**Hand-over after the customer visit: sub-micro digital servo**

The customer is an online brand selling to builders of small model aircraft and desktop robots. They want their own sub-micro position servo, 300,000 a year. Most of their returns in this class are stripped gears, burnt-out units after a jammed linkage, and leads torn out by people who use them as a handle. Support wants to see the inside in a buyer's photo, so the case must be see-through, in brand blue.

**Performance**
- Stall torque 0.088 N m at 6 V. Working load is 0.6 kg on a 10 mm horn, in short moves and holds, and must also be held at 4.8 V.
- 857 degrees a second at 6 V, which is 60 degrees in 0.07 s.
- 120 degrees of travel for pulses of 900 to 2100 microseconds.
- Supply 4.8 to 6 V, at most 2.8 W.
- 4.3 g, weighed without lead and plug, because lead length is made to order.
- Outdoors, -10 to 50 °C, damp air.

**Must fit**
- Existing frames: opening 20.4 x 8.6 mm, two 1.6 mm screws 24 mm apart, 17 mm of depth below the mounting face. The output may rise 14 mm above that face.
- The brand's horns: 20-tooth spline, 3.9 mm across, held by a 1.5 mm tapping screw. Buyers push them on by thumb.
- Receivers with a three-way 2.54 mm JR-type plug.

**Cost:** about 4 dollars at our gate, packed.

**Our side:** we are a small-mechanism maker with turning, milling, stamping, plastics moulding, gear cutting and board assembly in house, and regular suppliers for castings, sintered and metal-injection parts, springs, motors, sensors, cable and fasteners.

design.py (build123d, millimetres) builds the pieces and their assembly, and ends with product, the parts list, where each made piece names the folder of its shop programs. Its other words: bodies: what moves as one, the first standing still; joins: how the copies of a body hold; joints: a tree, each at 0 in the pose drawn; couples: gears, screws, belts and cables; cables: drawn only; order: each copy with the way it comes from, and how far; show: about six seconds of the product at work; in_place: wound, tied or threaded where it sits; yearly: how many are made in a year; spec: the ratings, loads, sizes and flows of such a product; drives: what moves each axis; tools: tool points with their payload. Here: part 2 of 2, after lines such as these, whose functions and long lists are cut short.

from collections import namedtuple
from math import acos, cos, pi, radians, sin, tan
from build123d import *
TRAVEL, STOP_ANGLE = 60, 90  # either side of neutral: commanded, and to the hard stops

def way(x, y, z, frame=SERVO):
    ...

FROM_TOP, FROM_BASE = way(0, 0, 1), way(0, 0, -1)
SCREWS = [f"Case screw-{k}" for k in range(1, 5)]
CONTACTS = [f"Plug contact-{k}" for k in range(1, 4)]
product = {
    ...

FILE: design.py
    "order": [
        # Base up. The potentiometer has its wires soldered on at the bench
        {"put": ["Middle case-1"]},
        {"group": "motor", "steps": [{"put": ["Motor can-1", "Motor rotor-1"]}, {"put": ["Motor pinion-1"], "from": FROM_TOP, "travel": 4}]},
        {"put": ["@motor"], "from": FROM_BASE, "travel": 14},
        {"put": ["Potentiometer-1", "Potentiometer shaft-1"], "from": FROM_BASE, "travel": 20},
        # Deck up, once the glue has set, on a nest that backs the potentiometer's shaft and holds it at neutral. Each gear is greased as it goes in
        {"put": ["Gear pin A-1", "Gear pin B-1"], "from": FROM_TOP, "travel": 6},
        {"put": ["Gear grease-1"], "in_place": "poured"},
        {"put": ["Gear 2-1"], "from": FROM_TOP, "travel": 12},
        {"put": ["Gear 1-1"], "from": FROM_TOP, "travel": 12},
        {"put": ["Gear 3-1"], "from": FROM_TOP, "travel": 12},
        {"put": ["Gear 4-1"], "from": FROM_TOP, "travel": 8},
        {"put": ["Output gear-1"], "from": FROM_TOP, "travel": 6},
        {"group": "lid", "steps": [{"put": ["Top case-1"]}, {"put": ["Output bush-1"], "from": FROM_BASE, "travel": 10}]},
        {"put": ["@lid"], "from": FROM_TOP, "travel": 14},
        # Base up again, on the lid. The bare lead and the motor's wires are soldered to the board at the bench, and the potentiometer's with the board held clear.
        # The motor's tags stand free, and are soldered once the board is on its pegs
        {"group": "board", "steps": [{"put": ["Control board-1"]}, {"put": ["Lead bead-1"], "in_place": "poured"}]},
        {"put": ["@board"], "from": FROM_BASE, "travel": 6},
        {"put": ["Bottom cap-1"], "from": FROM_BASE, "travel": 8},  # it slides down the lead, which has no plug yet
        {"put": SCREWS, "from": FROM_BASE, "travel": 19},
        {"put": ["Label-1"], "from": way(0, 1, 0), "travel": 5},
        {"put": ["Plug housing-1", *CONTACTS], "from": way(0, 1, 0), "travel": 5},  # crimped on last, when the lead is cut to its ordered length
    ],
    "show": [
        {"move": {"output": TRAVEL}, "seconds": 1.2},
        {"move": {"output": -TRAVEL}, "seconds": 2.0},
        {"move": {"output": TRAVEL / 2}, "seconds": 1.5},
        {"move": {"output": 0}, "seconds": 1.0},
    ],
    "spec": {"grams": 4.3, "volts": 6, "watts": 2.8, "loads": [{"joint": "output", "newton_metres": 0.088}]},
}
